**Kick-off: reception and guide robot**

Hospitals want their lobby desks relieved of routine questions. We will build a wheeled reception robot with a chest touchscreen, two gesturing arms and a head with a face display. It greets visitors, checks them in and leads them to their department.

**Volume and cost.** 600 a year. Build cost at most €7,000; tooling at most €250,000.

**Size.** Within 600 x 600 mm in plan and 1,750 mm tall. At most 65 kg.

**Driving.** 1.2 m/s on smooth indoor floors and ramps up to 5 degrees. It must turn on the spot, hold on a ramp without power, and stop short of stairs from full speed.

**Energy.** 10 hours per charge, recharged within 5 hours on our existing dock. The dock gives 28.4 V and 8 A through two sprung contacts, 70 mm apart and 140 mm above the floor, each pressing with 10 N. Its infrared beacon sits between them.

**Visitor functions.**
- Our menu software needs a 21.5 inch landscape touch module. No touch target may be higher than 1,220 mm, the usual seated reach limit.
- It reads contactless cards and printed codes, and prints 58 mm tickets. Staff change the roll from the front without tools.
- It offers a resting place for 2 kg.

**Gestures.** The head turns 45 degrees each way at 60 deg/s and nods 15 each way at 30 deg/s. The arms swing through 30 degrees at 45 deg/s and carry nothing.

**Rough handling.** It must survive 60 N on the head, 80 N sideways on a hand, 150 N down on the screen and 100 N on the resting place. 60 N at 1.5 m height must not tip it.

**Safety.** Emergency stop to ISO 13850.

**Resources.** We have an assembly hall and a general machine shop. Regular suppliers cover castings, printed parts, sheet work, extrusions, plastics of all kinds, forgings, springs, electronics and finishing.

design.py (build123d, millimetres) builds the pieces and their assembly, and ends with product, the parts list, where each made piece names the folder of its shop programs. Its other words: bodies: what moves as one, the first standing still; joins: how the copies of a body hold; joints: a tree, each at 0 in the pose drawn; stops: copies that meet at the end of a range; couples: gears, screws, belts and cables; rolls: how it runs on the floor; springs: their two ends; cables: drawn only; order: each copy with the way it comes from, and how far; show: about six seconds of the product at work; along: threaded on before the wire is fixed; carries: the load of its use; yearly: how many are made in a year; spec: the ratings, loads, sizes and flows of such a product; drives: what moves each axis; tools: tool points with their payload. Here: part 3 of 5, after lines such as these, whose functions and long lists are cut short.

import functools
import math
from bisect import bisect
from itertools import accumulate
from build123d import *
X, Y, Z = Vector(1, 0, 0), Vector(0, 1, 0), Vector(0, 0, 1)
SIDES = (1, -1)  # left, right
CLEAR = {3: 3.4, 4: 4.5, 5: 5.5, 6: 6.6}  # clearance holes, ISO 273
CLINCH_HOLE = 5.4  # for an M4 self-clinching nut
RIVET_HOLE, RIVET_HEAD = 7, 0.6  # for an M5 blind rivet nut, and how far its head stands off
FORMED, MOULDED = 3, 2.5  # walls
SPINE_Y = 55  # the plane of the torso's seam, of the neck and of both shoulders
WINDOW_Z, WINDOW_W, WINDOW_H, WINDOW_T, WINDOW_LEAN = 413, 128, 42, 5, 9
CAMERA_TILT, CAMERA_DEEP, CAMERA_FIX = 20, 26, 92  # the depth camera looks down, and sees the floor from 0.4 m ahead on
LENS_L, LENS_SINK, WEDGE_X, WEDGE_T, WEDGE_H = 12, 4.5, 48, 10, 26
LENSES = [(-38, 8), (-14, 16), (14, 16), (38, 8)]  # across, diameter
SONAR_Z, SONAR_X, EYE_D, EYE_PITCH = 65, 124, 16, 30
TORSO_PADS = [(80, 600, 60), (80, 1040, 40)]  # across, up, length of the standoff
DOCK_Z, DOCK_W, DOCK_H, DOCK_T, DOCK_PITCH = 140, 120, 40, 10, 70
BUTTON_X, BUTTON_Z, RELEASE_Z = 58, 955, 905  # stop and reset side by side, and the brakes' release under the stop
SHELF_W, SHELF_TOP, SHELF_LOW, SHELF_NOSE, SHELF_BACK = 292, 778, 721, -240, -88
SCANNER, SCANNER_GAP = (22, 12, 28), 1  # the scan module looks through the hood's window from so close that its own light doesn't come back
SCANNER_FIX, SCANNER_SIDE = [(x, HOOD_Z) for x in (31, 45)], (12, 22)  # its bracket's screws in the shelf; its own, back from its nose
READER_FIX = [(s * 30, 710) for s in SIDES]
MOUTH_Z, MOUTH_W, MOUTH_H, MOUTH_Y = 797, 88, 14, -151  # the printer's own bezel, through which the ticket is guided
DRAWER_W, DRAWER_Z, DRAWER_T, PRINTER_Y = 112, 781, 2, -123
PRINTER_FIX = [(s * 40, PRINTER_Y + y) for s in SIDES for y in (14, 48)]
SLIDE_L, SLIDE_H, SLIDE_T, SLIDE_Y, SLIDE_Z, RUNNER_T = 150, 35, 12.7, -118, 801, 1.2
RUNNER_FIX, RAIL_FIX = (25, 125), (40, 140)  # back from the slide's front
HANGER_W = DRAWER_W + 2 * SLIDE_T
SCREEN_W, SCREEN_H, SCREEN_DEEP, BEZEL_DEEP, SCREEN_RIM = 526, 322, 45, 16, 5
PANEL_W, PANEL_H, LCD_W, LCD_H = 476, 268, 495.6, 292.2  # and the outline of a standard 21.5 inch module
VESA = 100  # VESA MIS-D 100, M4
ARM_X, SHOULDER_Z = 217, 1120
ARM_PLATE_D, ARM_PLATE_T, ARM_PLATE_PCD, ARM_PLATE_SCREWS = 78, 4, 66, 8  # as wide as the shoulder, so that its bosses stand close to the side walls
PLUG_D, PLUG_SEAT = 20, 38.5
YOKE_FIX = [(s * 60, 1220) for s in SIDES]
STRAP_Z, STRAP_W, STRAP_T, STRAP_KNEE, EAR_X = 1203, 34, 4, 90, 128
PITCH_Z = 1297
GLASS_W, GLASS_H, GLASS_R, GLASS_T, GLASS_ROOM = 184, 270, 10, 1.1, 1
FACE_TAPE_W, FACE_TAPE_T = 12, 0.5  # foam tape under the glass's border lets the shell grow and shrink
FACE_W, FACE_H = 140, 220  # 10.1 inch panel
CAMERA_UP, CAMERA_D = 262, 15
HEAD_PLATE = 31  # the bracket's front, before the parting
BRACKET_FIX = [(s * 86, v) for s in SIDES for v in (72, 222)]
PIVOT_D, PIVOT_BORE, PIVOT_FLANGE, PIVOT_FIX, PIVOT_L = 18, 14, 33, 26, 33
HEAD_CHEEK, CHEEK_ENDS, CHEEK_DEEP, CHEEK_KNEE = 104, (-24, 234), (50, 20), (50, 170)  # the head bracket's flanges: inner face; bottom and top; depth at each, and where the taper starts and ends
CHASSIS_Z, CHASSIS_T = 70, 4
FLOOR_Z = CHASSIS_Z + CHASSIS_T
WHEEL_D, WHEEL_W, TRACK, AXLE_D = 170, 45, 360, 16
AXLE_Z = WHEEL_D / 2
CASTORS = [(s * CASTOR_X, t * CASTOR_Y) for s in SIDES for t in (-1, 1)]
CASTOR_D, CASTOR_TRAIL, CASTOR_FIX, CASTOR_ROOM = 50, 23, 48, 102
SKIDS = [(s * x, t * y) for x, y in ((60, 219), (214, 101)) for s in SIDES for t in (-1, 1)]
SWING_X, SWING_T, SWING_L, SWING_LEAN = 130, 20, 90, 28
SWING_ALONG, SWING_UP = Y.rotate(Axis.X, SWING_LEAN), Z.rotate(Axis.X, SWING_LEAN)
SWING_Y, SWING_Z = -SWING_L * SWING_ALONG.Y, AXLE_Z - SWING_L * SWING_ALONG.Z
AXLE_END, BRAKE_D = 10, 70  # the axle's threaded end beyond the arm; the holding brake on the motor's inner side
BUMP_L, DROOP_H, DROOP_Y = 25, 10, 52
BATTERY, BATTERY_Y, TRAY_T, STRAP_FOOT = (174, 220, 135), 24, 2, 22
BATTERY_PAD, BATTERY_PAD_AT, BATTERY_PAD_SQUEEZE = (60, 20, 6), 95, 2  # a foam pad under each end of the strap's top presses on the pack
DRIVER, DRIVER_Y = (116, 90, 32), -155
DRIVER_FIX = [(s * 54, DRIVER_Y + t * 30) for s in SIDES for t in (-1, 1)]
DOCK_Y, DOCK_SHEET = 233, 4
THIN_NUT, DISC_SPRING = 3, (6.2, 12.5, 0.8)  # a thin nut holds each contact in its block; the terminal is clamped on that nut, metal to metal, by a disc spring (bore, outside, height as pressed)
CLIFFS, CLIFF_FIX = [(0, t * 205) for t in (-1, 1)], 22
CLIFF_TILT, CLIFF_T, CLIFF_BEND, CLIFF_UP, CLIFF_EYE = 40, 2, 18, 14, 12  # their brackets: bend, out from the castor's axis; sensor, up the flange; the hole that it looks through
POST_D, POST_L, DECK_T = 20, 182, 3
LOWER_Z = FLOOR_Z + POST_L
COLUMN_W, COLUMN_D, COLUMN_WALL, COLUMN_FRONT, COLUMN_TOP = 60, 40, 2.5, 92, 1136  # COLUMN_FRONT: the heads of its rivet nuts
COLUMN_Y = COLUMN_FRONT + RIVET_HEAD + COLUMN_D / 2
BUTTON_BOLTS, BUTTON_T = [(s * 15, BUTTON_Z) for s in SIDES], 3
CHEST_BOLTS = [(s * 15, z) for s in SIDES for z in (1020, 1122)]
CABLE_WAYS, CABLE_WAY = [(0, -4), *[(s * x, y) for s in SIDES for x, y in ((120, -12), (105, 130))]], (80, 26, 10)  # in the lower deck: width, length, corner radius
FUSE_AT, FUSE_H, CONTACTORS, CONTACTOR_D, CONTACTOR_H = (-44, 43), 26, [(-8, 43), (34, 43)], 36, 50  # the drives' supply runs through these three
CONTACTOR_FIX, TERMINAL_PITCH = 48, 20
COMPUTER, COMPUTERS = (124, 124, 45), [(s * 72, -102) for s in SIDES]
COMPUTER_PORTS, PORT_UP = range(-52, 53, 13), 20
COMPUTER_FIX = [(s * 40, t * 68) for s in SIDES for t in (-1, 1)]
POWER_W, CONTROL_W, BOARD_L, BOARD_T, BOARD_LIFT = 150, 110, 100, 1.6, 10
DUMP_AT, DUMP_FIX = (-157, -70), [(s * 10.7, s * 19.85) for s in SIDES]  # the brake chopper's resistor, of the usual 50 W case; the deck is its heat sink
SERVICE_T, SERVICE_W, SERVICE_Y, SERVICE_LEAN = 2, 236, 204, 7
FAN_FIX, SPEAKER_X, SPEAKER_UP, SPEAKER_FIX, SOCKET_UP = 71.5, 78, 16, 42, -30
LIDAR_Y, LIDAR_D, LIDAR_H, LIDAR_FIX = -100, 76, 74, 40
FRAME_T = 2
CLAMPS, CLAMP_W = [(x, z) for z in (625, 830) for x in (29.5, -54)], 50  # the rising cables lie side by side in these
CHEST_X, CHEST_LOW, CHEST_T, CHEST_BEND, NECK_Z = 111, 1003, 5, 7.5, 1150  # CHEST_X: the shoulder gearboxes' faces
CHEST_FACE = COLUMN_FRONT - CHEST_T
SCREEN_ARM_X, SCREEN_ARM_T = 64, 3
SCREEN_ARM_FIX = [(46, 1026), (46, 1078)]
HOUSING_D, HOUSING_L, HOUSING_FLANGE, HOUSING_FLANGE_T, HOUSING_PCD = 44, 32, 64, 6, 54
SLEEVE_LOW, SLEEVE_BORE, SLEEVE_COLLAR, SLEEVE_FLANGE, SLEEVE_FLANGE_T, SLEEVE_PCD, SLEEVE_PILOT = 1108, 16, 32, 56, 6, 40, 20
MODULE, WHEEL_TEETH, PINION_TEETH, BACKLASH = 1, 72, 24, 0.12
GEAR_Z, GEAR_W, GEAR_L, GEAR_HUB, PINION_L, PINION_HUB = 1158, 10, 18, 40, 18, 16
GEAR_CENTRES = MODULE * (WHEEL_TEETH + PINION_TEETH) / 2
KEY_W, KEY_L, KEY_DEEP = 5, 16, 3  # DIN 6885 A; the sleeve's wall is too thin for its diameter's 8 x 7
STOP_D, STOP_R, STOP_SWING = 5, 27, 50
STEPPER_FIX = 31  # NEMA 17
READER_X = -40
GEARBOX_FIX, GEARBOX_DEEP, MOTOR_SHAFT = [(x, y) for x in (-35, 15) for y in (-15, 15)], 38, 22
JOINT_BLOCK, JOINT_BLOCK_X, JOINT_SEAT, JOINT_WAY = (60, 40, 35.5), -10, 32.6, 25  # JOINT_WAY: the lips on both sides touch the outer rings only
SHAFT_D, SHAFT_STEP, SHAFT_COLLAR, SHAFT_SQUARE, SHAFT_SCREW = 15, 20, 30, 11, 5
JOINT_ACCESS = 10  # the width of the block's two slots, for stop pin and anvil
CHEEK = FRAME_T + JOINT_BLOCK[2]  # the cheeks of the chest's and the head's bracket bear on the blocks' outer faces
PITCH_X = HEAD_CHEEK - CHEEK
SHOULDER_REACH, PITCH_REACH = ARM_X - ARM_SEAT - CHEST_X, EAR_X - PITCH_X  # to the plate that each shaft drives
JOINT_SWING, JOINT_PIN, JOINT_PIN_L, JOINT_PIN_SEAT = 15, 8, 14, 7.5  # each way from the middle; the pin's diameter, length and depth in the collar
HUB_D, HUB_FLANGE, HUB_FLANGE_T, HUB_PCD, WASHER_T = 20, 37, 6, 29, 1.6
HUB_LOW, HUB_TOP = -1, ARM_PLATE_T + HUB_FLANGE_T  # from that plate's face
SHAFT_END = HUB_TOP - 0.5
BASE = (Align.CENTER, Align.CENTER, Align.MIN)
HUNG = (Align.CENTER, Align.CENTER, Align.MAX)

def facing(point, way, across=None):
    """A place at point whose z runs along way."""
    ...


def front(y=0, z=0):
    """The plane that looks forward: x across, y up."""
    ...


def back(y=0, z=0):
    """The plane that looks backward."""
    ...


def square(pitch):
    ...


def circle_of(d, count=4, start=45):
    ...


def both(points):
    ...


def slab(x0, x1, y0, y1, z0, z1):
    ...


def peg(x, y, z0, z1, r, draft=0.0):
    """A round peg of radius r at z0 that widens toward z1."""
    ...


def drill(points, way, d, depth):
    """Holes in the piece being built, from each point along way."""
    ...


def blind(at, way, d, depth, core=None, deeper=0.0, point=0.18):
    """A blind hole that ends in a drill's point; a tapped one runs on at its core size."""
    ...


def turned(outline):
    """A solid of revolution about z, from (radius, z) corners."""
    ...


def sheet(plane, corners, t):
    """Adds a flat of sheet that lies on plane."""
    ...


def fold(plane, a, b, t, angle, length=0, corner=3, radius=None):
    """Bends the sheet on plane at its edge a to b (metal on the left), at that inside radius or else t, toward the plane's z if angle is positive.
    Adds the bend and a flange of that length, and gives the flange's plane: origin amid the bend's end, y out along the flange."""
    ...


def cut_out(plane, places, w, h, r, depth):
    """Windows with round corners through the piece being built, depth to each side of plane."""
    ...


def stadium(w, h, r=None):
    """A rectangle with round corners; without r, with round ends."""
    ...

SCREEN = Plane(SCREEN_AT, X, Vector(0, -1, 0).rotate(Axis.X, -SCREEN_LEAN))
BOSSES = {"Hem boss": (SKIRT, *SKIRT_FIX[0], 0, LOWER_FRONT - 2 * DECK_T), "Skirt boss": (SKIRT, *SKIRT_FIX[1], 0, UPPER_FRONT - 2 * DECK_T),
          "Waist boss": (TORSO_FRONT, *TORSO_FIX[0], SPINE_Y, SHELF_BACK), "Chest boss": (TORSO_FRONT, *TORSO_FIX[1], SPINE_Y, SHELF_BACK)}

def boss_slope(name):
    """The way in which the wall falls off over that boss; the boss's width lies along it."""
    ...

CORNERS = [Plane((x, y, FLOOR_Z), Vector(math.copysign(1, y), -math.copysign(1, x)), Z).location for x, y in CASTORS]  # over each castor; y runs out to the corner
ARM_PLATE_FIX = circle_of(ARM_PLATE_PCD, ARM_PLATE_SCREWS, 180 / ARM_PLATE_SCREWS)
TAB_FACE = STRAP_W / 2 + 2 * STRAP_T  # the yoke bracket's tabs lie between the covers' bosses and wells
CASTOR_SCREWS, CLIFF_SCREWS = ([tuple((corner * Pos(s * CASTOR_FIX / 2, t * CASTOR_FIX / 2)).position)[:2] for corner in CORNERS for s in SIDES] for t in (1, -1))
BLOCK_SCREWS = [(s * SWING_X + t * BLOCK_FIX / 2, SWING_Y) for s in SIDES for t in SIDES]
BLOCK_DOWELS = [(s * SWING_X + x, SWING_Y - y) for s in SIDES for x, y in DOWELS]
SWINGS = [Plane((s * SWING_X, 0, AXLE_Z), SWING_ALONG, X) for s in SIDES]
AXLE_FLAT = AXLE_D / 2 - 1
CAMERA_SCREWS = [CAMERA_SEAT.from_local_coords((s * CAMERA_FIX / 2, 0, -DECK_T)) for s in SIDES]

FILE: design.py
def make_button_plate():
    side, half, low = BUTTON_X + 25, 28, RELEASE_Z - BUTTON_Z
    with BuildPart() as plate:
        sheet(Plane.XY, [(-side, low - 22, 8), (0, low - 22, 8), (side, -half, 8), (side, half, 8), (-side, half, 8)], BUTTON_T)
        drill([*[(s * BUTTON_X, 0, 0) for s in SIDES], (-BUTTON_X, low, 0)], Z, 22.3, BUTTON_T)  # IEC 60947-5-1 panel holes
        drill([(x, z - BUTTON_Z, 0) for x, z in BUTTON_BOLTS], Z, CLEAR[5], BUTTON_T)
    return plate.part


SHOULDERS = [facing((s * CHEST_X, SPINE_Y, SHOULDER_Z), X * s, Z) for s in SIDES]
PITCH = facing((PITCH_X, SPINE_Y, PITCH_Z), X, -Z)
HOUSING_SCREWS = [(x, SPINE_Y + y) for x, y in circle_of(HOUSING_PCD)]
STEPPER_SCREWS = [(GEAR_CENTRES + x, SPINE_Y + y) for x, y in square(STEPPER_FIX)]
READER_SCREWS = [(READER_X, SPINE_Y + s * 6) for s in SIDES]


def joint_holes(place):
    """A sheet's holes for the geared joint at place; it keeps the first bearing in the block."""
    way = Plane(place).z_dir
    drill([place.position], way, JOINT_WAY, FRAME_T)
    drill([(place * Pos(x, y)).position for x, y in GEARBOX_FIX], way, CLEAR[4], FRAME_T)


def make_motor_plate():
    with BuildPart() as plate:
        with BuildSketch():
            with Locations((JOINT_BLOCK_X, 0)):
                RectangleRounded(*JOINT_BLOCK[:2], 2)
        extrude(amount=FRAME_T)
        joint_holes(Location())
    return plate.part


NECK_PILOTS = [(0, HOUSING_D + 0.1), (GEAR_CENTRES, 22.1)]  # across, diameter: for the neck's housing and for the stepper's boss


def chest_blank():
    t, r, wall, shift = CHEST_T, CHEST_BEND, front(), Pos(0, -COLUMN_FRONT)
    half, top, cheek, neck = CHEST_X + CHEEK - r, NECK_Z - t - r, (SHOULDER_Z - 58, SHOULDER_Z + 24), CHEST_X - GEARBOX_DEEP - 1
    with BuildPart() as bracket:
        left = [(100, CHEST_LOW, 8), (half - 8, cheek[0]), (half, cheek[0]), (half, cheek[1]), (neck + 6, cheek[1]), (neck + 6, top - 6), (neck, top - 6), (neck, top)]
        sheet(wall, left + [(-x, *rest) for x, *rest in left[::-1]], t)
        fold(wall, (neck, top), (-neck, top), t, 90, 69 - r, 8, r)
        for s, place in zip(SIDES, SHOULDERS):
            fold(wall, *[(s * half, z) for z in cheek][::s], t, 90, 58 - r, 6, r)
            face = Plane(shift * place).offset(CHEEK)
            cut_out(face, [(22, 0)], 62, SHAFT_D + 3, None, t)  # the joint lifts out through this slot
            drill([face.from_local_coords((x, y, 0)) for x, y in GEARBOX_FIX], face.z_dir, CLEAR[4], t)
        for points, d in ((CHEST_BOLTS, CLEAR[5]), (both(SCREEN_ARM_FIX), CLEAR[4]), ([p[:2] for p in both(TORSO_PADS[1:])], CLINCH_HOLE)):
            drill([(x, 0, z) for x, z in points], -Y, d, t)
        for points, d in (([(0, SPINE_Y)], 24), ([(GEAR_CENTRES, SPINE_Y)], 20), (HOUSING_SCREWS, CLEAR[4]), (STEPPER_SCREWS + READER_SCREWS, CLEAR[3])):
            drill([(x, y - COLUMN_FRONT, NECK_Z) for x, y in points], -Z, d, t)
    return bracket.part


def make_chest_bracket():
    """Its two pilots are opened up after bending, as they fix the yaw gears' backlash."""
    with BuildPart() as bracket:
        add(chest_blank())
        for x, d in NECK_PILOTS:
            drill([(x, SPINE_Y - COLUMN_FRONT, NECK_Z)], -Z, d, CHEST_T)
    return bracket.part


VESA_FACE = -SCREEN_DEEP - MOULDED  # the cowl lies between the screen's back and its arms


@functools.cache
def screen_arm():
    t, side = SCREEN_ARM_T, Plane.YZ.offset(SCREEN_ARM_X)
    low, high = [(p.Y, p.Z) for p in (SCREEN.from_local_coords((0, v, VESA_FACE - 2 * t)) for v in (-62, 62))]
    heel, top = CHEST_FACE - 2 * t, 1090
    with BuildPart() as arm:
        sheet(side, [low, (heel, low[1]), (heel, top), (0, top, 30), high], t)
        fold(side, (heel, low[1]), (heel, top), t, -90, 26)
        fold(side, high, low, t, -90, 22)
        cut_out(side, [(-25, 1053)], 160, 40, None, 4)
        drill([(x, CHEST_FACE, z) for x, z in SCREEN_ARM_FIX], -Y, CLINCH_HOLE, t)
        drill([SCREEN.from_local_coords((VESA / 2, s * VESA / 2, VESA_FACE)) for s in SIDES], -SCREEN.z_dir, CLEAR[4], t)
    return arm.part


def make_left_screen_arm():
    return screen_arm()


def make_right_screen_arm():
    return mirror(screen_arm(), Plane.YZ)


# ======== The geared joint of shoulders and pitch

BEARING_6002, BEARING_6805 = (15, 32, 9, 20.4), (25, 37, 7, 28.8)  # bore, outside, width, the inner ring's outside
GRIP, PIN_GRIP = 0.01, 0.02  # interference of the bearings' rings, which shoulders locate as well, and of the stop pin
JOINT_BEARINGS = (FRAME_T, FRAME_T + JOINT_SEAT - BEARING_6002[2] - 0.1)  # 80 N sideways on a fist loads each with 1.4 kN, half its static rating
COLLAR_Z = (sum(JOINT_BEARINGS) + BEARING_6002[2]) / 2
JOINT_PIN_END = SHAFT_COLLAR / 2 - JOINT_PIN_SEAT + JOINT_PIN_L
JOINT_SLOT = (2 * Vector(JOINT_PIN_END - JOINT_PIN / 10, JOINT_PIN / 2).rotate(Axis.Z, JOINT_SWING).Y + 0.1, JOINT_ACCESS)
JOINT_SLOT_DEEP = 8


def joint_slot(side):
    """The block has one in each flank. The stop pin swings in either; through the other an anvil backs the collar while the pin is pressed, and a key reaches the set screw."""
    return Plane((0, side * JOINT_BLOCK[1] / 2, COLLAR_Z - FRAME_T), X, Y * side) * stadium(*JOINT_SLOT)


def make_joint_block():
    w, l, h = JOINT_BLOCK
    r = (BEARING_6002[1] - GRIP) / 2
    with BuildPart() as block:
        with Locations((JOINT_BLOCK_X, 0)):
            Box(w, l, h, align=BASE)
        add(turned([(0, 0), (r + 0.5, 0), (r, 0.5), (r, JOINT_SEAT), (JOINT_WAY / 2, JOINT_SEAT), (JOINT_WAY / 2, h), (0, h)]), mode=Mode.SUBTRACT)
        drill([(x, y, 0) for x, y in GEARBOX_FIX], Z, CLEAR[4], h)
        extrude([joint_slot(s) for s in SIDES], amount=-JOINT_SLOT_DEEP, mode=Mode.SUBTRACT)
    return block.part


def shaft_outline(reach):
    """(radius, z) of the outside, from the motor's end; beyond the second seat it is relieved, so that the bearing slides on."""
    seat, free, step, collar, width = (SHAFT_D + GRIP) / 2, SHAFT_D / 2 - 0.03, SHAFT_STEP / 2, SHAFT_COLLAR / 2, BEARING_6002[2]
    low, high = JOINT_BEARINGS[0] + width, JOINT_BEARINGS[1]
    return [(seat - 0.4, FRAME_T), (seat, FRAME_T + 0.4), (seat, low), (step, low), (step, low + 1), (collar, low + 1), (collar, high - 1), (step, high - 1), (step, high), (seat, high),
            (seat, high + width), (free, high + width + 1), (free, reach + SHAFT_END - 1), (free - 1, reach + SHAFT_END)]


SHAFT_THREAD, SHAFT_BORE, SQUARE_PLAY = 16, MOTOR_SHAFT + 1 - FRAME_T, 0.05


def joint_shaft(reach):
    """The set screw's core hole runs on into the pin's seat, so that a punch drives the pin out once the servo is off."""
    flat, end = (SHAFT_SQUARE - SQUARE_PLAY) / 2, reach + SHAFT_END
    with BuildPart() as shaft:
        add(turned([(0, FRAME_T), *shaft_outline(reach), (0, end)]))
        with Locations((0, 0, reach + HUB_LOW)):
            with PolarLocations(flat + 2, 4):
                Box(4, SHAFT_D, SHAFT_END - HUB_LOW, align=BASE, mode=Mode.SUBTRACT)
        blind((0, 0, FRAME_T), Z, 8.05, SHAFT_BORE, 7.8, 1)  # for the gearbox's 8 mm shaft
        blind((0, 0, end), -Z, 6, SHAFT_THREAD, 5, 3)
        blind((SHAFT_COLLAR / 2, 0, COLLAR_Z), -X, JOINT_PIN - PIN_GRIP, JOINT_PIN_SEAT, JOINT_PIN - 0.2, 0.5, 0.3)
        drill([(0, 0, COLLAR_Z)], -X, SHAFT_SCREW, SHAFT_COLLAR)
        drill([(0, 0, COLLAR_Z)], X, 4.2, SHAFT_COLLAR)
    return shaft.part


def make_joint_shaft():
    return joint_shaft(SHOULDER_REACH)


def make_pitch_shaft():
    return joint_shaft(PITCH_REACH)


def make_joint_hub():
    r, under = HUB_D / 2, HUB_TOP - HUB_FLANGE_T
    with BuildPart() as hub:
        add(turned([(0, HUB_LOW), (r - 0.5, HUB_LOW), (r, HUB_LOW + 0.5), (r, under), (HUB_FLANGE / 2, under), (HUB_FLANGE / 2, HUB_TOP), (0, HUB_TOP)]))
        with Locations((0, 0, HUB_LOW)):
            Box(SHAFT_SQUARE, SHAFT_SQUARE, HUB_TOP - HUB_LOW, align=BASE, mode=Mode.SUBTRACT)
        drill([(x, y, under) for x, y in circle_of(HUB_PCD)], Z, CLEAR[4], HUB_FLANGE_T)
    return hub.part


def hub_holes(place, t):
    """A plate's pilot and tapped holes for the joint's hub."""
    way = Plane(place).z_dir
    drill([place.position], way, HUB_D + 0.3, t)
    drill([(place * Pos(x, y)).position for x, y in circle_of(HUB_PCD)], way, 4, t)


def make_arm_plate():
    """The hub's holes are turned, as the arm at rest stands at one end of its travel."""
    with BuildPart() as plate:
        Cylinder(ARM_PLATE_D / 2, ARM_PLATE_T, align=BASE)
        hub_holes(Rot(0, 0, -JOINT_SWING), ARM_PLATE_T)
        drill([(x, y, 0) for x, y in ARM_PLATE_FIX], Z, CLEAR[4], ARM_PLATE_T)
    return plate.part


# ======== Neck: z = 0 is the chest bracket's top

NECK_BEARINGS = (-HOUSING_L, HOUSING_FLANGE_T - BEARING_6805[2])
SPACER_BORE, SPACER_D, SPACER_T, CLIP_T = 25.1, 28.5, 2, 1.2
CLIP_Z = -HOUSING_L - SPACER_T - CLIP_T
WHEEL_Z = GEAR_Z - NECK_Z


def make_neck_housing():
    seat, r, top, low = (BEARING_6805[1] - GRIP) / 2, HOUSING_D / 2, HOUSING_FLANGE_T, -HOUSING_L
    with BuildPart() as housing:
        add(turned([(seat + 0.5, low), (r - 0.5, low), (r, low + 0.5), (r, 0), (HOUSING_FLANGE / 2, 0), (HOUSING_FLANGE / 2, top), (seat + 0.5, top), (seat, top - 0.5),
                    (seat, NECK_BEARINGS[1]), (seat - 2, NECK_BEARINGS[1]), (seat - 2, low + BEARING_6805[2]), (seat, low + BEARING_6805[2]), (seat, low + 0.5)]))
        drill([(x, y, 0) for x, y in circle_of(HOUSING_PCD)], Z, 4, top)
        drill([(-STOP_R, 0, 0)], Z, STOP_D - PIN_GRIP, top)  # the stop pin
    return housing.part


def sleeve_outline():
    """(radius, z) of the outside, from the lower end. The upper bearing is pressed on; the lower one slides, and the circlip holds it."""
    r, low, top, collar = (BEARING_6805[0] + GRIP) / 2, SLEEVE_LOW - NECK_Z, STRAP_Z - NECK_Z, WHEEL_Z + GEAR_L
    free = BEARING_6805[0] / 2 - 0.01
    return [(free - 0.5, low), (free, low + 0.5), (free, NECK_BEARINGS[1] - 1), (r, NECK_BEARINGS[1]), (r, collar), (SLEEVE_COLLAR / 2, collar), (SLEEVE_COLLAR / 2, top - SLEEVE_FLANGE_T),
            (SLEEVE_FLANGE / 2, top - SLEEVE_FLANGE_T), (SLEEVE_FLANGE / 2, top), (SLEEVE_PILOT / 2, top), (SLEEVE_PILOT / 2, top + 2)]


def make_neck_spacer():
    """It touches the inner ring only. The lower one is lapped at assembly until the circlip just enters."""
    with BuildPart() as spacer:
        Cylinder(SPACER_D / 2, SPACER_T, align=BASE)
        drill([(0, 0, 0)], Z, SPACER_BORE, SPACER_T)
    return spacer.part


KEY_Z = WHEEL_Z + KEY_L / 2 + 0.5


def make_neck_sleeve():
    outline, r = sleeve_outline(), BEARING_6805[0] / 2
    with BuildPart() as sleeve:
        add(turned([(SLEEVE_BORE / 2, outline[0][1]), *outline, (SLEEVE_BORE / 2, outline[-1][1])]))
        add(turned([(11.95, CLIP_Z - 0.1), (r + 1, CLIP_Z - 0.1), (r + 1, CLIP_Z + CLIP_T), (11.95, CLIP_Z + CLIP_T)]), mode=Mode.SUBTRACT)  # DIN 471 groove
        cut_out(Plane((r, 0, KEY_Z), Z, X), [(0, 0)], KEY_L, KEY_W, None, KEY_DEEP)  # DIN 6885 key seat
        drill([(x, y, STRAP_Z - NECK_Z) for x, y in circle_of(SLEEVE_PCD)], -Z, 4, SLEEVE_FLANGE_T)
    return sleeve.part


def gear_face(teeth):
    """Involute teeth of 20 degrees, the first on +x."""
    pitch, pressure = MODULE * teeth / 2, math.radians(20)
    base, root, tip = pitch * math.cos(pressure), pitch - 1.25 * MODULE, pitch + MODULE
    involute = lambda r: math.tan(a := math.acos(min(base / r, 1))) - a
    half = lambda r: (math.pi * MODULE / 2 - BACKLASH) / (2 * pitch) + involute(pitch) - involute(r)
    polar = lambda r, a: (r * math.cos(a), r * math.sin(a), 0)
    radii, edges = (root, pitch - 0.1 * MODULE, tip), []
    for k in range(teeth):
        middle = 2 * math.pi * k / teeth
        rising, falling = [polar(r, middle - half(r)) for r in radii], [polar(r, middle + half(r)) for r in radii[::-1]]
        edges += [Edge.make_three_point_arc(*rising), Edge.make_line(rising[-1], falling[0]), Edge.make_three_point_arc(*falling), Edge.make_line(falling[-1], polar(root, middle + 2 * math.pi / teeth - half(root)))]
    return Face(Wire(edges))


KEYWAY_W, KEYWAY_TO = KEY_W + 0.06, BEARING_6805[0] / 2 + KEY_W - KEY_DEEP + 0.3  # DIN 6885, D10
STOP_SLOT = STOP_D + 1
STOP_ARC = STOP_SWING - math.degrees((STOP_SLOT - STOP_D) / 2 / STOP_R)


def make_yaw_wheel():
    with BuildPart() as wheel:
        extrude(gear_face(WHEEL_TEETH), amount=GEAR_W)
        Cylinder(GEAR_HUB / 2, GEAR_L, align=BASE)
        drill([(0, 0, 0)], Z, BEARING_6805[0] + 0.05, GEAR_L)
        add(slab(0, KEYWAY_TO, -KEYWAY_W / 2, KEYWAY_W / 2, 0, GEAR_L), mode=Mode.SUBTRACT)
        with BuildSketch():  # the stop pin runs in this slot
            SlotArc(CenterArc((0, 0), STOP_R, 180 - STOP_ARC, 2 * STOP_ARC), STOP_SLOT)
        extrude(amount=GEAR_W, mode=Mode.SUBTRACT)
    return wheel.part


PINION_SCREW_Z = 14.5


def make_yaw_pinion():
    with BuildPart() as pinion:
        extrude(gear_face(PINION_TEETH), amount=GEAR_W + 1)
        Cylinder(PINION_HUB / 2, PINION_L, align=BASE)
        drill([(0, 0, 0)], Z, 5.03, PINION_L)
        drill([(0, 0, PINION_SCREW_Z)], Y, 3, PINION_HUB)
    return pinion.part


# ======== Yoke and head


def make_yoke_bracket():
    t, half, knee, up = STRAP_T, STRAP_W / 2, STRAP_KNEE, PITCH_Z - STRAP_Z
    slant = (EAR_X - knee - t) * math.sqrt(2)
    with BuildPart() as bracket:
        with BuildSketch():
            Rectangle(2 * knee, STRAP_W)
            Circle(SLEEVE_FLANGE / 2 - 1)
        extrude(amount=t)
        for s in SIDES:
            rise = fold(Plane.XY, (s * knee, -s * half), (s * knee, s * half), t, 45, slant, 0)
            ear = fold(rise, (half, slant), (-half, slant), t, 45)
            sheet(ear, [(-half, 0), (half, 0), (half, up - ear.origin.Z + half + 1, half - 1), (-half, up - ear.origin.Z + half + 1, half - 1)], t)
            if s < 0:
                cut_out(rise, [(0, slant / 2)], 16, 30, 7, 5)  # the head's cables cross here
        for x, z in YOKE_FIX:
            fold(Plane.XY, (x - 9, -half), (x + 9, -half), t, 90, 16)
            drill([(x, -TAB_FACE, z - STRAP_Z)], Y, CLEAR[3], t)
        drill([(0, 0, 0)], Z, SLEEVE_PILOT + 0.2, t)
        drill([(x, y, 0) for x, y in circle_of(SLEEVE_PCD)], Z, CLEAR[4], t)
        hub_holes(facing((EAR_X, 0, up), X, Z), t)
        drill([(-EAR_X, 0, up)], -X, PIVOT_D + 0.2, t)
        drill([(-EAR_X, 0, up + s * PIVOT_FIX / 2) for s in SIDES], -X, 3, t)
    return bracket.part


def pivot_outline():
    r = PIVOT_D / 2 - 0.03
    return [(r - 0.5, -PIVOT_L), (r, 0.5 - PIVOT_L), (r, 0), (PIVOT_FLANGE / 2, 0), (PIVOT_FLANGE / 2, 3)]


def make_pitch_pivot():
    bore = PIVOT_BORE / 2
    with BuildPart() as pivot:
        add(turned([(bore, -PIVOT_L), *pivot_outline(), (bore + 1.5, 3), (bore, 1.5)]))
        drill([(s * PIVOT_FIX / 2, 0, 0) for s in SIDES], Z, CLEAR[3], 3)
    return pivot.part


FACE_DRIVER_UP = 150
FACE_DRIVER_FIX = [(s * 40, FACE_DRIVER_UP + t * 25) for s in SIDES for t in (-1, 1)]
FACE_CAMERA_FIX = [(s * 44, CAMERA_UP - 2) for s in SIDES]
HEAD = front(SPINE_Y, PITCH_Z)


def make_head_bracket():
    """A channel whose flanges run from the pitch axis up past the shell's screws. The joint's block is screwed to the left one, and the bush sits in the right."""
    t, plate, half, top = FRAME_T, Plane.XY.offset(HEAD_PLATE - FRAME_T), HEAD_CHEEK - FRAME_T, CAMERA_UP + 6
    (low, high), (deep, shallow), (knee, neck) = CHEEK_ENDS, CHEEK_DEEP, CHEEK_KNEE
    left = [(half, low), (half, high), (half - 8, high), (60, high + 6, 4), (60, top, 4)]
    flange = [(low, 0), (high, 0), (high, shallow, 6), (neck, shallow, 30), (knee, deep, 30), (low, deep, 6)]
    with BuildPart() as bracket:
        sheet(plate, left + [(-x, *rest) for x, *rest in left[::-1]], t)
        for s in SIDES:
            side = fold(plate, *[(s * half, v) for v in CHEEK_ENDS][::s], t, -90)
            sheet(side, [(s * ((low + high) / 2 - v), *rest) for v, *rest in flange], t)
        joint_holes(HEAD.location.inverse() * PITCH * Pos(0, 0, CHEEK))
        drill([(-HEAD_CHEEK, 0, 0)], -X, PIVOT_D + 2, t)
        drill([(x, y, HEAD_PLATE) for x, y in BRACKET_FIX + FACE_DRIVER_FIX + FACE_CAMERA_FIX], -Z, CLEAR[3], t)
        cut_out(plate, [(0, 61)], 90, 70, 10, 4)  # the panel's ribbon
        cut_out(plate, [(0, 216)], 100, 44, 10, 4)
    return bracket.part


# ======== Standard parts

CAP_HEAD, BUTTON_HEAD = {4: 7, 6: 10, 10: 16}, {3: 5.7, 4: 7.6, 5: 9.5, 6: 10.5}
KEY_SIZE = {3: 2, 4: 2.5, 5: 3, 6: 4, 8: 4, 10: 8}


def socket(d, top, deep):
    return hexagon(KEY_SIZE[d], top - deep, top)

def shank(d, length):
    return [(0, -length), (0.39 * d, -length), (d / 2, 0.11 * d - length), (d / 2, 0)]


@functools.cache
def cap_screw(d, length):
    r = CAP_HEAD[d] / 2
    return turned([*shank(d, length), (r, 0), (r, 0.9 * d), (r - 0.1 * d, d), (0, d)]) - socket(d, d, 0.55 * d)


@functools.cache
def button_screw(d, length):
    r, h = BUTTON_HEAD[d] / 2, 0.55 * d
    return turned([*shank(d, length), (r, 0), (r, 0.15 * h), (0.88 * r, 0.45 * h), (0.48 * r, h), (0, h)]) - socket(d, h, 0.6 * h)


@functools.cache
def set_screw(d, length):
    return turned([*shank(d, length), (0, 0)]) - hexagon(d / 2, -2, 0)


@functools.cache
def tapping_screw(length, d=2.9):
    r, h = 0.95 * d, 0.83 * d
    head = turned([(0, -length), (0.1 * d, -length), (d / 2, 0.8 * d - length), (d / 2, 0), (r, 0), (r, 0.58 * h), (0.65 * r, h), (0, h)])
    return head - slab(-r / 2, r / 2, -r / 8, r / 8, 0.46 * h, d) - slab(-r / 8, r / 8, -r / 2, r / 2, 0.46 * h, d)


def dowel(d, length):
    r, c = d / 2, d / 10
    return turned([(0, 0), (r - c, 0), (r, c), (r, length - c), (r - c, length), (0, length)])


def ring(bore, outside, z0, z1):
    return turned([(bore / 2, z0), (outside / 2, z0), (outside / 2, z1), (bore / 2, z1)])


def hexagon(flats, z0, z1):
    return Solid.extrude(Face(Wire.make_polygon([(x, y, z0) for x, y in circle_of(flats / math.cos(math.pi / 6), 6, 0)])), Z * (z1 - z0))


LOCK_NUT = {3: (5.5, 2.4, 4), 4: (7, 3.2, 5), 6: (10, 5.2, 7)}  # across flats, height of the hexagon, whole height


@functools.cache
def lock_nut(d):
    flats, hexagonal, tall = LOCK_NUT[d]
    return hexagon(flats, 0, hexagonal) + peg(0, 0, hexagonal, tall, 0.45 * flats) - peg(0, 0, 0, tall, d / 2)


def make_rivet_nut():
    """As set: its neck has folded to a collar inside the column."""
    r, collar, under = RIVET_HOLE / 2, 4.7, -COLUMN_WALL - 1.3
    return turned([(2.5, -9.8), (r - 0.4, -9.8), (r, -9.4), (r, under), (collar, under), (collar, -COLUMN_WALL), (r, -COLUMN_WALL), (r, 0), (3.95, 0), (3.95, RIVET_HEAD), (2.8, RIVET_HEAD), (2.8, -4.3), (2.5, -4.3)])


def make_clinch_nut():
    return turned([(2, -0.9), (CLINCH_HOLE / 2, -0.9), (CLINCH_HOLE / 2, 0), (3.95, 0), (3.95, 2), (2, 2)])


STUD = {3: 6, 4: 8}


@functools.cache
def standoff(d, length):
    """Hexagon standoff with a stud below z = 0 and a tapped hole on top."""
    return hexagon({3: 5.5, 4: 7}[d], 0, length) + peg(0, 0, -STUD[d], 0, d / 2) - peg(0, 0, length - 2.3 * d, length, d / 2)


def race(bore, outside, width):
    return chamfer(ring(bore, outside, 0, width).edges().filter_by(GeomType.CIRCLE), 0.3)


def inner_ring(bearing):
    return race(bearing[0], bearing[3], bearing[2])


def outer_ring(bearing):
    return race(bearing[3] + 0.5, bearing[1], bearing[2])


def flanged_bush(bore, length, flange):
    """It is 0.04 over its reamed seat."""
    r = bore / 2 + 0.02
    return turned([(r, 1 - length), (r + 1, 1 - length), (r + 1, 0), (flange / 2, 0), (flange / 2, 1), (r, 1)])


def make_clip_bush():
    """It is slit, and its barb springs out behind the sheet."""
    r, barb = PIVOT_D / 2, -FRAME_T - 0.1
    return turned([(r + 0.02, -5), (r + 0.7, -5), (r + 1.35, barb), (r + 1, barb), (r + 1, 0), (13, 0), (13, 1), (r + 0.02, 1)]) - slab(0, 14, -1.5, 1.5, -5, 1)


def make_e_clip():
    return ring(8, 16, 0, 1) - Solid.extrude(Face(Wire.make_polygon([(0, -3.2, 0), (9, -4.2, 0), (9, 4.2, 0), (0, 3.2, 0)])), Z)


def make_circlip():
    return ring(23.9, 29.9, 0, CLIP_T) - slab(0, 16, -1.5, 1.5, 0, CLIP_T)


def make_key():
    return Solid.extrude(stadium(KEY_L, KEY_W), Z * KEY_W)


def make_hole_plug():
    r = PLUG_D / 2 - 0.05
    return turned([(0, 0), (r - 1.1, 0), (r - 1.1, -5), (r - 0.4, -5), (r + 0.45, -2.1), (r, -2.1), (r, 0), (r + 2, 0), (r + 2, 0.7), (r - 2, 1.5), (0, 1.5)])


TAG_T, TAG_L = 0.8, 22


def make_ring_terminal():
    return ring(6.4, 12, 0, TAG_T) + slab(5, 13, -2.5, 2.5, 0, TAG_T) + facing((12, 0, 2.8), X) * peg(0, 0, 0, TAG_L - 12, 2.8)


def make_edge_strip():
    w, l, r = CABLE_WAY
    with BuildPart() as strip:
        add([Solid.extrude(Pos(0, 0, z) * stadium(w + 2 * lip, l + 2 * lip, r + lip), Z * t) for z, t, lip in ((-1.5, 1.5, 0.8), (0, DECK_T, 0), (DECK_T, 1.5, 2))])
        cut_out(Plane.XY, [(0, 0)], w - 3, l - 3, r - 1.5, 6)
    return strip.part


def make_cable_clamp():
    half = CLAMP_W / 2
    return slab(-half - 3, half + 3, -7, 7, 0, 12) - slab(-half, half, -7, 7, 2, 10)


def make_bump_stop():
    return turned([(0, -BUMP_L), (5, -BUMP_L), (7, 4 - BUMP_L), (7, 0), (2, 0), (2, 8), (0, 8)])


# ======== Units as sold


def make_castor_plate():
    with BuildPart() as plate:
        with BuildSketch():
            RectangleRounded(60, 60, 5)
            with Locations(*square(CASTOR_FIX)):
                Circle(3.1, mode=Mode.SUBTRACT)
        extrude(amount=-2)
        add(turned([(0, -2), (14.4, -2), (18.4, -5.6), (4, -5.6), (4, -12.2), (5.8, -12.2), (3.6, -14), (0, -14)]))  # upper race and king pin
    return plate.part


CASTOR_AXLE = CASTOR_D / 2 - CHASSIS_Z


def make_castor_fork():
    with BuildPart() as fork:
        sheet(Plane.YZ.offset(-14.5), [(-20, -10), (-20, -18), (CASTOR_TRAIL - 5, CASTOR_AXLE - 8, 5), (CASTOR_TRAIL + 9, CASTOR_AXLE - 8, 5), (20, -10)], 29)
        add(slab(-12.5, 12.5, -40, 40, -60, -12), mode=Mode.SUBTRACT)
        add(turned([(0, -10), (20, -10), (18.4, -6), (0, -6)]))  # lower race
        drill([(0, 0, 0)], -Z, 8.2, 14)
        add([facing((0, CASTOR_TRAIL, CASTOR_AXLE), X) * part for part in (peg(0, 0, -18, 18, 3), hexagon(9.6, 14.5, 18.4), hexagon(9.6, -18.4, -14.5))])
    return fork.part


def make_castor_wheel():
    r = CASTOR_D / 2
    with BuildPart() as wheel:
        half = [(3.1, 12.3), (7.4, 12.3), (7.4, 5), (17, 5), (17, 10), (r, 10)]
        add(turned([*half, *[(a, -z) for a, z in half[::-1]]]))
        fillet([e for e in wheel.edges().filter_by(GeomType.CIRCLE) if e.radius > r - 0.1], 3.2)
    return wheel.part


# The hub motor: z runs outward from the wheel's middle
AXLE_SEAT = SWING_X + SWING_T / 2 - TRACK / 2
AXLE_TIP = AXLE_SEAT - SWING_T - AXLE_END


def make_hub_stator():
    """With the housing of its brake, which springs apply and a coil lifts."""
    end, r, brake = AXLE_TIP, AXLE_D / 2 - 0.02, (AXLE_SEAT + 2, -WHEEL_W / 2)
    with BuildPart() as stator:
        add(turned([(0, end), (r - 1, end), (r, end + 1), (r, AXLE_SEAT), (11, AXLE_SEAT), (11, brake[0]), (BRAKE_D / 2, brake[0]), (BRAKE_D / 2, brake[1]), (11, brake[1]), (11, -14), (55, -14), (55, 14), (0, 14)]))
        add(slab(AXLE_FLAT, AXLE_D, -AXLE_D, AXLE_D, end + AXLE_END + 4, AXLE_SEAT - 1), mode=Mode.SUBTRACT)
    return stator.part


def make_hub_rotor():
    w = WHEEL_W / 2 - 1
    with BuildPart() as rotor:
        add(turned([(11.1, -w), (68, -w), (68, w), (60, w), (56, w - 3), (22, w - 3), (18, w), (0, w), (0, 14.5), (55.5, 14.5), (55.5, -14.5), (11.1, -14.5)]))
        drill([(x, y, w) for x, y in circle_of(126, 6)], -Z, 5, 1.5)
    return rotor.part


def make_hub_tyre():
    with BuildPart() as tyre:
        add(ring(136, WHEEL_D, -WHEEL_W / 2, WHEEL_W / 2))
        fillet([e for e in tyre.edges().filter_by(GeomType.CIRCLE) if e.radius > 80], 9)
        add([ring(WHEEL_D - 4, WHEEL_D + 2, z - 1, z + 1) for z in (-7, 7)], mode=Mode.SUBTRACT)  # tread grooves
    return tyre.part


def tapped(points, way, d, depth):
    """The entries under "threads" for tapped holes of a bought unit."""
    return [{"male": False, "d": d, "pitch": {3: 0.5, 4: 0.7, 5: 0.8, 6: 1, 8: 1.25, 10: 1.5}[d], "from": list(p), "to": list(Vector(p) + way * depth)} for p in points]


# Tapped holes of the bought units: points, way, thread, depth
GEARBOX_HOLES = ([(x, y, 0) for x, y in GEARBOX_FIX], -Z, 4, 12)
STEPPER_HOLES = ([(x, y, 0) for x, y in square(STEPPER_FIX)], -Z, 3, 4.5)
READER_HOLES = ([(0, y - SPINE_Y, 0) for _, y in READER_SCREWS], -Z, 3, 6)
LIDAR_HOLES = ([(x, y, 0) for x, y in square(LIDAR_FIX)], Z, 3, 6)
CAMERA_HOLES = ([(p.X, 0, 0) for p in CAMERA_SCREWS], Z, 3, 6)
CLIFF_HOLES = ([(s * CLIFF_FIX / 2, 0, 0) for s in SIDES], Z, 3, 8)
PRINTER_HOLES = ([(x, DRAWER_Z + DRAWER_T - MOUTH_Z, PRINTER_Y - y) for x, y in PRINTER_FIX], Y, 3, 6)
RAIL_HOLES = ([(-y, 0, 0) for y in RAIL_FIX], Z, 4, 4)
SCANNER_HOLES = ([(SCANNER[0] / 2, 0, -z) for z in SCANNER_SIDE], -X, 3, 6)
CARD_HOLES = ([(x, z - SHELF_TOP, 0) for x, z in READER_FIX], -Z, 3, 6)
DISPLAY_HOLES = ([(x, y, MOULDED - SCREEN_DEEP) for x, y in square(VESA)], Z, 4, 8)
FACE_DRIVER_HOLES = ([(x, y - FACE_DRIVER_UP, 0) for x, y in FACE_DRIVER_FIX], -Z, 3, 6)
FACE_CAMERA_HOLES = ([(x, y - CAMERA_UP, 0) for x, y in FACE_CAMERA_FIX], Z, 3, 4.8)


def make_gear_motor():
    with BuildPart() as unit:
        with BuildSketch():
            with Locations((JOINT_BLOCK_X, 0)):
                RectangleRounded(58, 40, 3)
        extrude(amount=-GEARBOX_DEEP)
        add(peg(0, 0, 0, 1, 6.5))  # output bush
        drill([(0, 0, 1)], -Z, 8.1, 31)
        drill(*GEARBOX_HOLES)
    return unit.part


def make_gear_motor_shaft():
    return turned([(0, -29.8), (4, -29.8), (4, MOTOR_SHAFT - 0.5), (3.5, MOTOR_SHAFT), (0, MOTOR_SHAFT)]) - slab(-5, -3, -5, 5, 6, MOTOR_SHAFT)


def make_stepper():
    with BuildPart() as motor:
        Box(42.3, 42.3, 48, align=HUNG)
        chamfer(motor.edges().filter_by(Axis.Z), 4.5)
        Cylinder(11, 2, align=BASE)
        drill([(0, 0, 2)], -Z, 5.2, 9)
        drill(*STEPPER_HOLES)
    return motor.part


def make_stepper_shaft():
    return turned([(0, -6.8), (2.5, -6.8), (2.5, 23.7), (2.2, 24), (0, 24)]) - slab(-3, 3, 2, 3, 4, 24)


def make_angle_reader():
    """Hangs from the chest bracket; its nose reads the ring on the neck sleeve."""
    low = SLEEVE_LOW - NECK_Z + CHEST_T
    with BuildPart() as reader:
        add([slab(-6, 6, -10, 10, low - 1, 0), slab(-6, -READER_X - 17, -6, 6, low - 1, low + 5)])
        drill(*READER_HOLES)
    return reader.part


def make_battery():
    with BuildPart() as pack:
        Box(*BATTERY, align=BASE)
        fillet(pack.edges(), 4)
        add([slab(-80, -50, y - 12, y + 12, BATTERY[2], BATTERY[2] + 14) for y in (0, -36)])  # keyed sockets, for the power board and for the drives
    return pack.part


def make_battery_pad():
    with BuildPart() as pad:
        Box(*BATTERY_PAD, align=HUNG)
    return pad.part


def finned_box(size, ears, holes):
    """A closed unit with cooling fins, on a base plate with screw holes."""
    w, l, h = size
    with BuildPart() as unit:
        Box(*ears, 3, align=BASE)
        Box(w, l, h - 8, align=BASE)
        with Locations((0, 0, h - 8)):
            with GridLocations(12, 0, int(w // 12), 1):
                Box(3, l, 8, align=BASE)
        drill([(x, y, 0) for x, y in holes], Z, CLEAR[4], 3)
    return unit.part


def make_wheel_driver():
    w, l, h = DRIVER
    return finned_box((w - 24, l, h), (w + 4, l), [(x, y - DRIVER_Y) for x, y in DRIVER_FIX])


def terminal_unit(body, tall):
    """A unit of the drives' supply on a foot with two screw holes; its two terminals stand on top."""
    with BuildPart() as part:
        with BuildSketch():
            SlotCenterToCenter(CONTACTOR_FIX, 10, rotation=90)
        extrude(amount=3)
        add([body, *[peg(0, s * TERMINAL_PITCH / 2, tall - 6, tall, 5) for s in SIDES]])
        drill([(0, s * CONTACTOR_FIX / 2, 0) for s in SIDES], Z, CLEAR[4], 3)
    return part.part


def make_contactor():
    return terminal_unit(peg(0, 0, 0, CONTACTOR_H - 6, CONTACTOR_D / 2), CONTACTOR_H)


def make_drive_fuse():
    return terminal_unit(slab(-10, 10, -19, 19, 0, FUSE_H - 6), FUSE_H)


def make_dump_resistor():
    """A ribbed aluminium case with a lug at two corners and a terminal at each end."""
    with BuildPart() as resistor:
        Box(16, 50, 16, align=BASE)
        with Locations(*DUMP_FIX):
            Box(8, 10, 2.5, align=BASE)
        with Locations((0, 0, 15)):
            with GridLocations(4, 0, 3, 1):
                Box(1.5, 50, 1, align=BASE, mode=Mode.SUBTRACT)
        add(facing((0, 0, 8), Y) * peg(0, 0, -35, 35, 1.5))
        drill([(x, y, 0) for x, y in DUMP_FIX], Z, 3.2, 2.5)
    return resistor.part


def make_push_button():
    return panel_part(22, 29.5, 13, 21.8, 43) + peg(0, 0, 13, 17, 11)


def make_computer():
    w, l, h = COMPUTER
    return finned_box(COMPUTER, (w, l + 24), COMPUTER_FIX) - [slab(x - 5, x + 5, l / 2 - 4, l / 2, PORT_UP - 4, PORT_UP + 4) for x in COMPUTER_PORTS]


def make_lidar():
    r = LIDAR_D / 2
    with BuildPart() as lidar:
        add(turned([(0, 0), (r, 0), (r, 36), (r - 2, 38), (r - 2, 40), (r - 1, 41), (r - 4, LIDAR_H - 3), (r - 7, LIDAR_H), (0, LIDAR_H)]))
        drill(*LIDAR_HOLES)
    return lidar.part


def make_depth_camera():
    with BuildPart() as camera:
        with BuildSketch():
            SlotOverall(WINDOW_W - 6, WINDOW_H - 8)
        extrude(amount=CAMERA_DEEP)
        add([peg(x, 0, CAMERA_DEEP, CAMERA_DEEP + LENS_L, d / 2) for x, d in LENSES])
        drill(*CAMERA_HOLES)
    return camera.part


def make_sonar():
    with BuildPart() as sonar:
        add(slab(-23.5, 23.5, -8.5, 8.5, -18, -14))
        add([Pos(s * EYE_PITCH / 2, 0) * turned([(0, -14), (EYE_D / 2, -14), (EYE_D / 2, 0), (EYE_D / 2 - 1.5, 0), (EYE_D / 2 - 1.5, -1), (0, -1)]) for s in SIDES])
    return sonar.part


def make_cliff_sensor():
    with BuildPart() as sensor:
        Box(30, 16, 14, align=BASE)
        drill([(0, 0, 0)], Z, 10, 1)
        drill(*CLIFF_HOLES)
    return sensor.part


def make_fan():
    with BuildPart() as fan:
        with BuildSketch():
            RectangleRounded(80, 80, 4)
            Circle(38.2, mode=Mode.SUBTRACT)
            with Locations(*square(FAN_FIX)):
                Circle(2.15, mode=Mode.SUBTRACT)
        extrude(amount=25)
        Cylinder(17.5, 23, align=BASE)
        with Locations((0, 0, 1.5)):
            with PolarLocations(0, 2, 45, 180):
                Box(78, 4, 3)  # struts
        with Locations((0, 0, 14)):
            with PolarLocations(26, 7):
                Box(19, 20, 1.2, rotation=(40, 0, 0))  # blades
    return fan.part


def make_speaker():
    with BuildPart() as speaker:
        with BuildSketch():
            RectangleRounded(52, 52, 5)
            with Locations(*square(SPEAKER_FIX)):
                Circle(1.7, mode=Mode.SUBTRACT)
        extrude(amount=2)
        add(turned([(0, 2), (23.5, 2), (15, 20), (20, 20), (20, 34), (0, 34)]))
        add(turned([(0, 0), (22, 0), (7, 11), (0, 8)]), mode=Mode.SUBTRACT)  # the cone
    return speaker.part


def panel_part(thread, collar, tall, body, deep, length=12):
    """A round unit for a panel hole: collar in front of z = 0, thread of that length and body behind."""
    return turned([(0, tall), (collar / 2 - 0.8, tall), (collar / 2, tall - 0.8), (collar / 2, 0), (thread / 2, 0), (thread / 2, -length), (body / 2, -length), (body / 2, -deep), (0, -deep)])


def panel_threads(thread, pitch, t=SERVICE_T, length=12):
    """The threads of such a unit and of its nut."""
    return [[{"male": True, "d": thread, "pitch": pitch, "from": [0, 0, -length], "to": [0, 0, -0.5]}], [{"male": False, "d": thread, "pitch": pitch, "from": [0, 0, -t - 4], "to": [0, 0, -t]}]]


def panel_nut(thread, t=SERVICE_T):
    return hexagon(thread + 4, -t - 4, -t) - peg(0, 0, -t - 4, -t, thread / 2)


def make_stop_button_head():
    with BuildPart() as head:
        with Locations((0, 0, 20)):
            Cylinder(20, 19, align=BASE)
        fillet(head.edges().group_by(Axis.Z)[-1], 9.5)
        add(peg(0, 0, 11, 20, 9))
    return head.part


def make_printer():
    """The paper's channel runs from the cutter through the bezel without a step."""
    nose = PRINTER_Y - MOUTH_Y
    with BuildPart() as printer:
        with BuildSketch():
            RectangleRounded(MOUTH_W, MOUTH_H, 5)
        extrude(amount=nose)
        add([slab(-50, 50, DRAWER_Z + DRAWER_T - MOUTH_Z, 62, -60, 0), facing((-36, 28, -72), X) * peg(0, 0, 0, 72, 41)])  # cutter and head; the roll in its holder
        add(slab(-31, 31, -1, 1, -6, nose), mode=Mode.SUBTRACT)  # 58 mm paper
        drill(*PRINTER_HOLES)
    return printer.part


def make_slide_rail():
    """The fixed rail, with the middle rail and the latch that it hides; x runs forward to its front end, z toward the drawer."""
    with BuildPart() as rail:
        add(slab(-SLIDE_L, 0, -SLIDE_H / 2, SLIDE_H / 2, 0, SLIDE_T - 2))
        add(slab(-SLIDE_L, 0, -10.6, 10.6, 4, SLIDE_T), mode=Mode.SUBTRACT)
        drill([(-y, 0, 0) for y in RUNNER_FIX], Z, 9, 4)  # the runner's screws pass here
        drill(*RAIL_HOLES)
    return rail.part


def make_slide_runner():
    with BuildPart() as runner:
        add(slab(-SLIDE_L, 0, -10.5, 10.5, 4.1, SLIDE_T))
        add(slab(-SLIDE_L, 0, -9.3, 9.3, 0, SLIDE_T - RUNNER_T), mode=Mode.SUBTRACT)
        drill([(-y, 0, 0) for y in RUNNER_FIX], Z, CLEAR[4], SLIDE_T)
    return runner.part


def make_scanner():
    with BuildPart() as scanner:
        Box(*SCANNER, align=HUNG)
        drill([(x, 0, 0) for x in (-6, 0, 6)], -Z, 4, 0.5)  # light, lens and aimer
        drill(*SCANNER_HOLES)
    return scanner.part


def make_card_reader():
    """Its antenna lies under the shelf's top."""
    with BuildPart() as reader:
        add([slab(-48, 48, -17, -7, -8, 125), slab(-38, 38, -74, -7, -8, 0)])
        drill(*CARD_HOLES)
    return reader.part


def make_chest_panel():
    return slab(-LCD_W / 2, LCD_W / 2, -LCD_H / 2, LCD_H / 2, -5.5, -MOULDED - 1)


def make_screen_gasket():
    """Foam tape round the bezel's window, which the panel squeezes by a third."""
    with BuildPart() as tape:
        with BuildSketch():
            Rectangle(PANEL_W + 15, PANEL_H + 15)
            Rectangle(PANEL_W + 3, PANEL_H + 3, mode=Mode.SUBTRACT)
        extrude(amount=-1.5)
    return tape.part


def make_chest_display():
    with BuildPart() as display:
        add([slab(-LCD_W / 2, LCD_W / 2, -LCD_H / 2, LCD_H / 2, -17, -5.5), slab(-150, 150, -100, 90, MOULDED - SCREEN_DEEP, -17)])
        drill(*DISPLAY_HOLES)
    return display.part


def make_face_tape():
    with BuildPart() as tape:
        with BuildSketch():
            RectangleRounded(GLASS_W, GLASS_H, GLASS_R)
            Rectangle(GLASS_W - 2 * FACE_TAPE_W, GLASS_H - 2 * FACE_TAPE_W, mode=Mode.SUBTRACT)
        extrude(amount=-FACE_TAPE_T)
    return tape.part


def make_face_glass():
    """Cover glass with its black border, and the panel's frame behind it."""
    with BuildPart() as glass:
        with BuildSketch():
            RectangleRounded(GLASS_W, GLASS_H, GLASS_R)
            Rectangle(FACE_W + 2 * GLASS_ROOM, FACE_H + 2 * GLASS_ROOM, mode=Mode.SUBTRACT)
        extrude(amount=GLASS_T)
        Box(FACE_W + 14, FACE_H + 20, 5, align=HUNG)
    return glass.part


def make_face_panel():
    return slab(-FACE_W / 2, FACE_W / 2, -FACE_H / 2, FACE_H / 2, 0, GLASS_T)


def make_face_driver():
    with BuildPart() as driver:
        add([slab(-45, 45, -30, 30, -7.6, -6), slab(-30, 30, -22, 22, -14, -7.6), *[peg(x, y, -6, 0, 3) for x, y, _ in FACE_DRIVER_HOLES[0]]])
        drill(*FACE_DRIVER_HOLES)
    return driver.part


def make_face_camera():
    with BuildPart() as camera:
        add([slab(-50, 50, -10, 6, 0, 6), turned([(0, 0), (CAMERA_D / 2, 0), (CAMERA_D / 2, 14.5), (4, 14.5), (3, 13), (0, 13)])])
        drill(*FACE_CAMERA_HOLES)
    return camera.part


# ======== Where each copy stands

BOARD_Z = LOWER_Z + DECK_T + BOARD_LIFT
COLUMN_BACK = 2 * COLUMN_Y - COLUMN_FRONT
WHEELS = [facing((s * TRACK / 2, 0, AXLE_Z), X * s, SWING_UP) for s in SIDES]
SHELF, BUTTONS = front(SHELF_BACK), back(COLUMN_BACK + BUTTON_T, BUTTON_Z)
JOINTS = [*SHOULDERS, PITCH]
SHAFTS = [*[place * Rot(0, 0, -s * (90 + JOINT_SWING)) for s, place in zip(SIDES, SHOULDERS)], PITCH * Rot(0, 0, -90)]  # each pin points to its bracket's wall, each set screw to the open side
HUBS = [shaft * Pos(0, 0, reach) for shaft, reach in zip(SHAFTS, (SHOULDER_REACH, SHOULDER_REACH, PITCH_REACH))]
CONTACTS, TAG_Y = both([(DOCK_PITCH / 2, DOCK_Z)]), DOCK_Y - WASHER_T - THIN_NUT
SLIDES = [facing((s * HANGER_W / 2, SLIDE_Y, SLIDE_Z), -X * s, -Y) for s in SIDES]
NECK = Pos(0, SPINE_Y, NECK_Z)
PINION = NECK * Pos(GEAR_CENTRES, 0) * Rot(0, 0, 180 + 180 / PINION_TEETH)
PINION_TOP = PINION * Pos(0, 0, WHEEL_Z + GEAR_W + 1) * Rot(0, 180, 0)
ARMS = [Plane((s * ARM_X, SPINE_Y, SHOULDER_Z), Y, X) for s in SIDES]
PIVOT = facing((-EAR_X - STRAP_T, SPINE_Y, PITCH_Z), -X, Z)


def level(points, z, way=Z):
    return [facing((x, y, z), way) for x, y in points]


def wall(points, y, way):
    return [facing((x, y, z), way) for x, z, *_ in points]


def on(plane, points, z=0, way=1):
    return [plane.location * facing((x, y, z), Z * way) for x, y in points]


def on_slides(points, z, way):
    return [place for slide in SLIDES for place in on(Plane(slide), [(-y, 0) for y in points], z, way)]


def on_pins(out):
    return [facing((s * SWING_X + t * out, SWING_Y, SWING_Z), X * t, Z) for s in SIDES for t in SIDES]


def on_swings(along, up):
    return [swing.location * facing((along, up, 0), Y) for swing in SWINGS]


def in_joints(*places):
    return [shaft * place for shaft in SHAFTS for place in places]


def on_hubs(*places):
    return [hub * place for hub in HUBS for place in places]


def in_arms(points, out, way=1):
    return [place for s, arm in zip(SIDES, ARMS) for place in on(arm, points, s * out, s * way)]


def boss_places(name):
    _, x, z, _, seat = BOSSES[name]
    slope = boss_slope(name)
    return [facing((s * x, seat, z), -Y, Vector(s * slope.X, 0, slope.Z)) for s in SIDES]


PLACES = {
    # Base
    "Chassis plate": [Pos(0, 0, CHASSIS_Z)],
    "Castor plate": [corner * Pos(0, 0, -CHASSIS_T) for corner in CORNERS],
    "Castor fork": level(CASTORS, CHASSIS_Z),
    "Castor wheel": level([(x, y + CASTOR_TRAIL) for x, y in CASTORS], CASTOR_D / 2, X),
    "Castor screw": level(CASTOR_SCREWS + CLIFF_SCREWS, CHASSIS_Z - 2, -Z),
    "Castor nut": level(CASTOR_SCREWS, FLOOR_Z) + level(CLIFF_SCREWS, FLOOR_Z + CLIFF_T),
    "Cliff bracket": CORNERS,
    "Skid": level(SKIDS, CHASSIS_Z, -Z),
    "Skid screw": level(SKIDS, FLOOR_Z),
    "Pivot block": level(both([(SWING_X, SWING_Y)]), CHASSIS_Z, -Z),
    "Block screw": level(BLOCK_SCREWS, FLOOR_Z),
    "Block dowel": level(BLOCK_DOWELS, FLOOR_Z, -Z),
    "Droop stop": level(both([(SWING_X, DROOP_Y)]), FLOOR_Z, -Z),
    "Swing arm": [swing.location for swing in SWINGS],
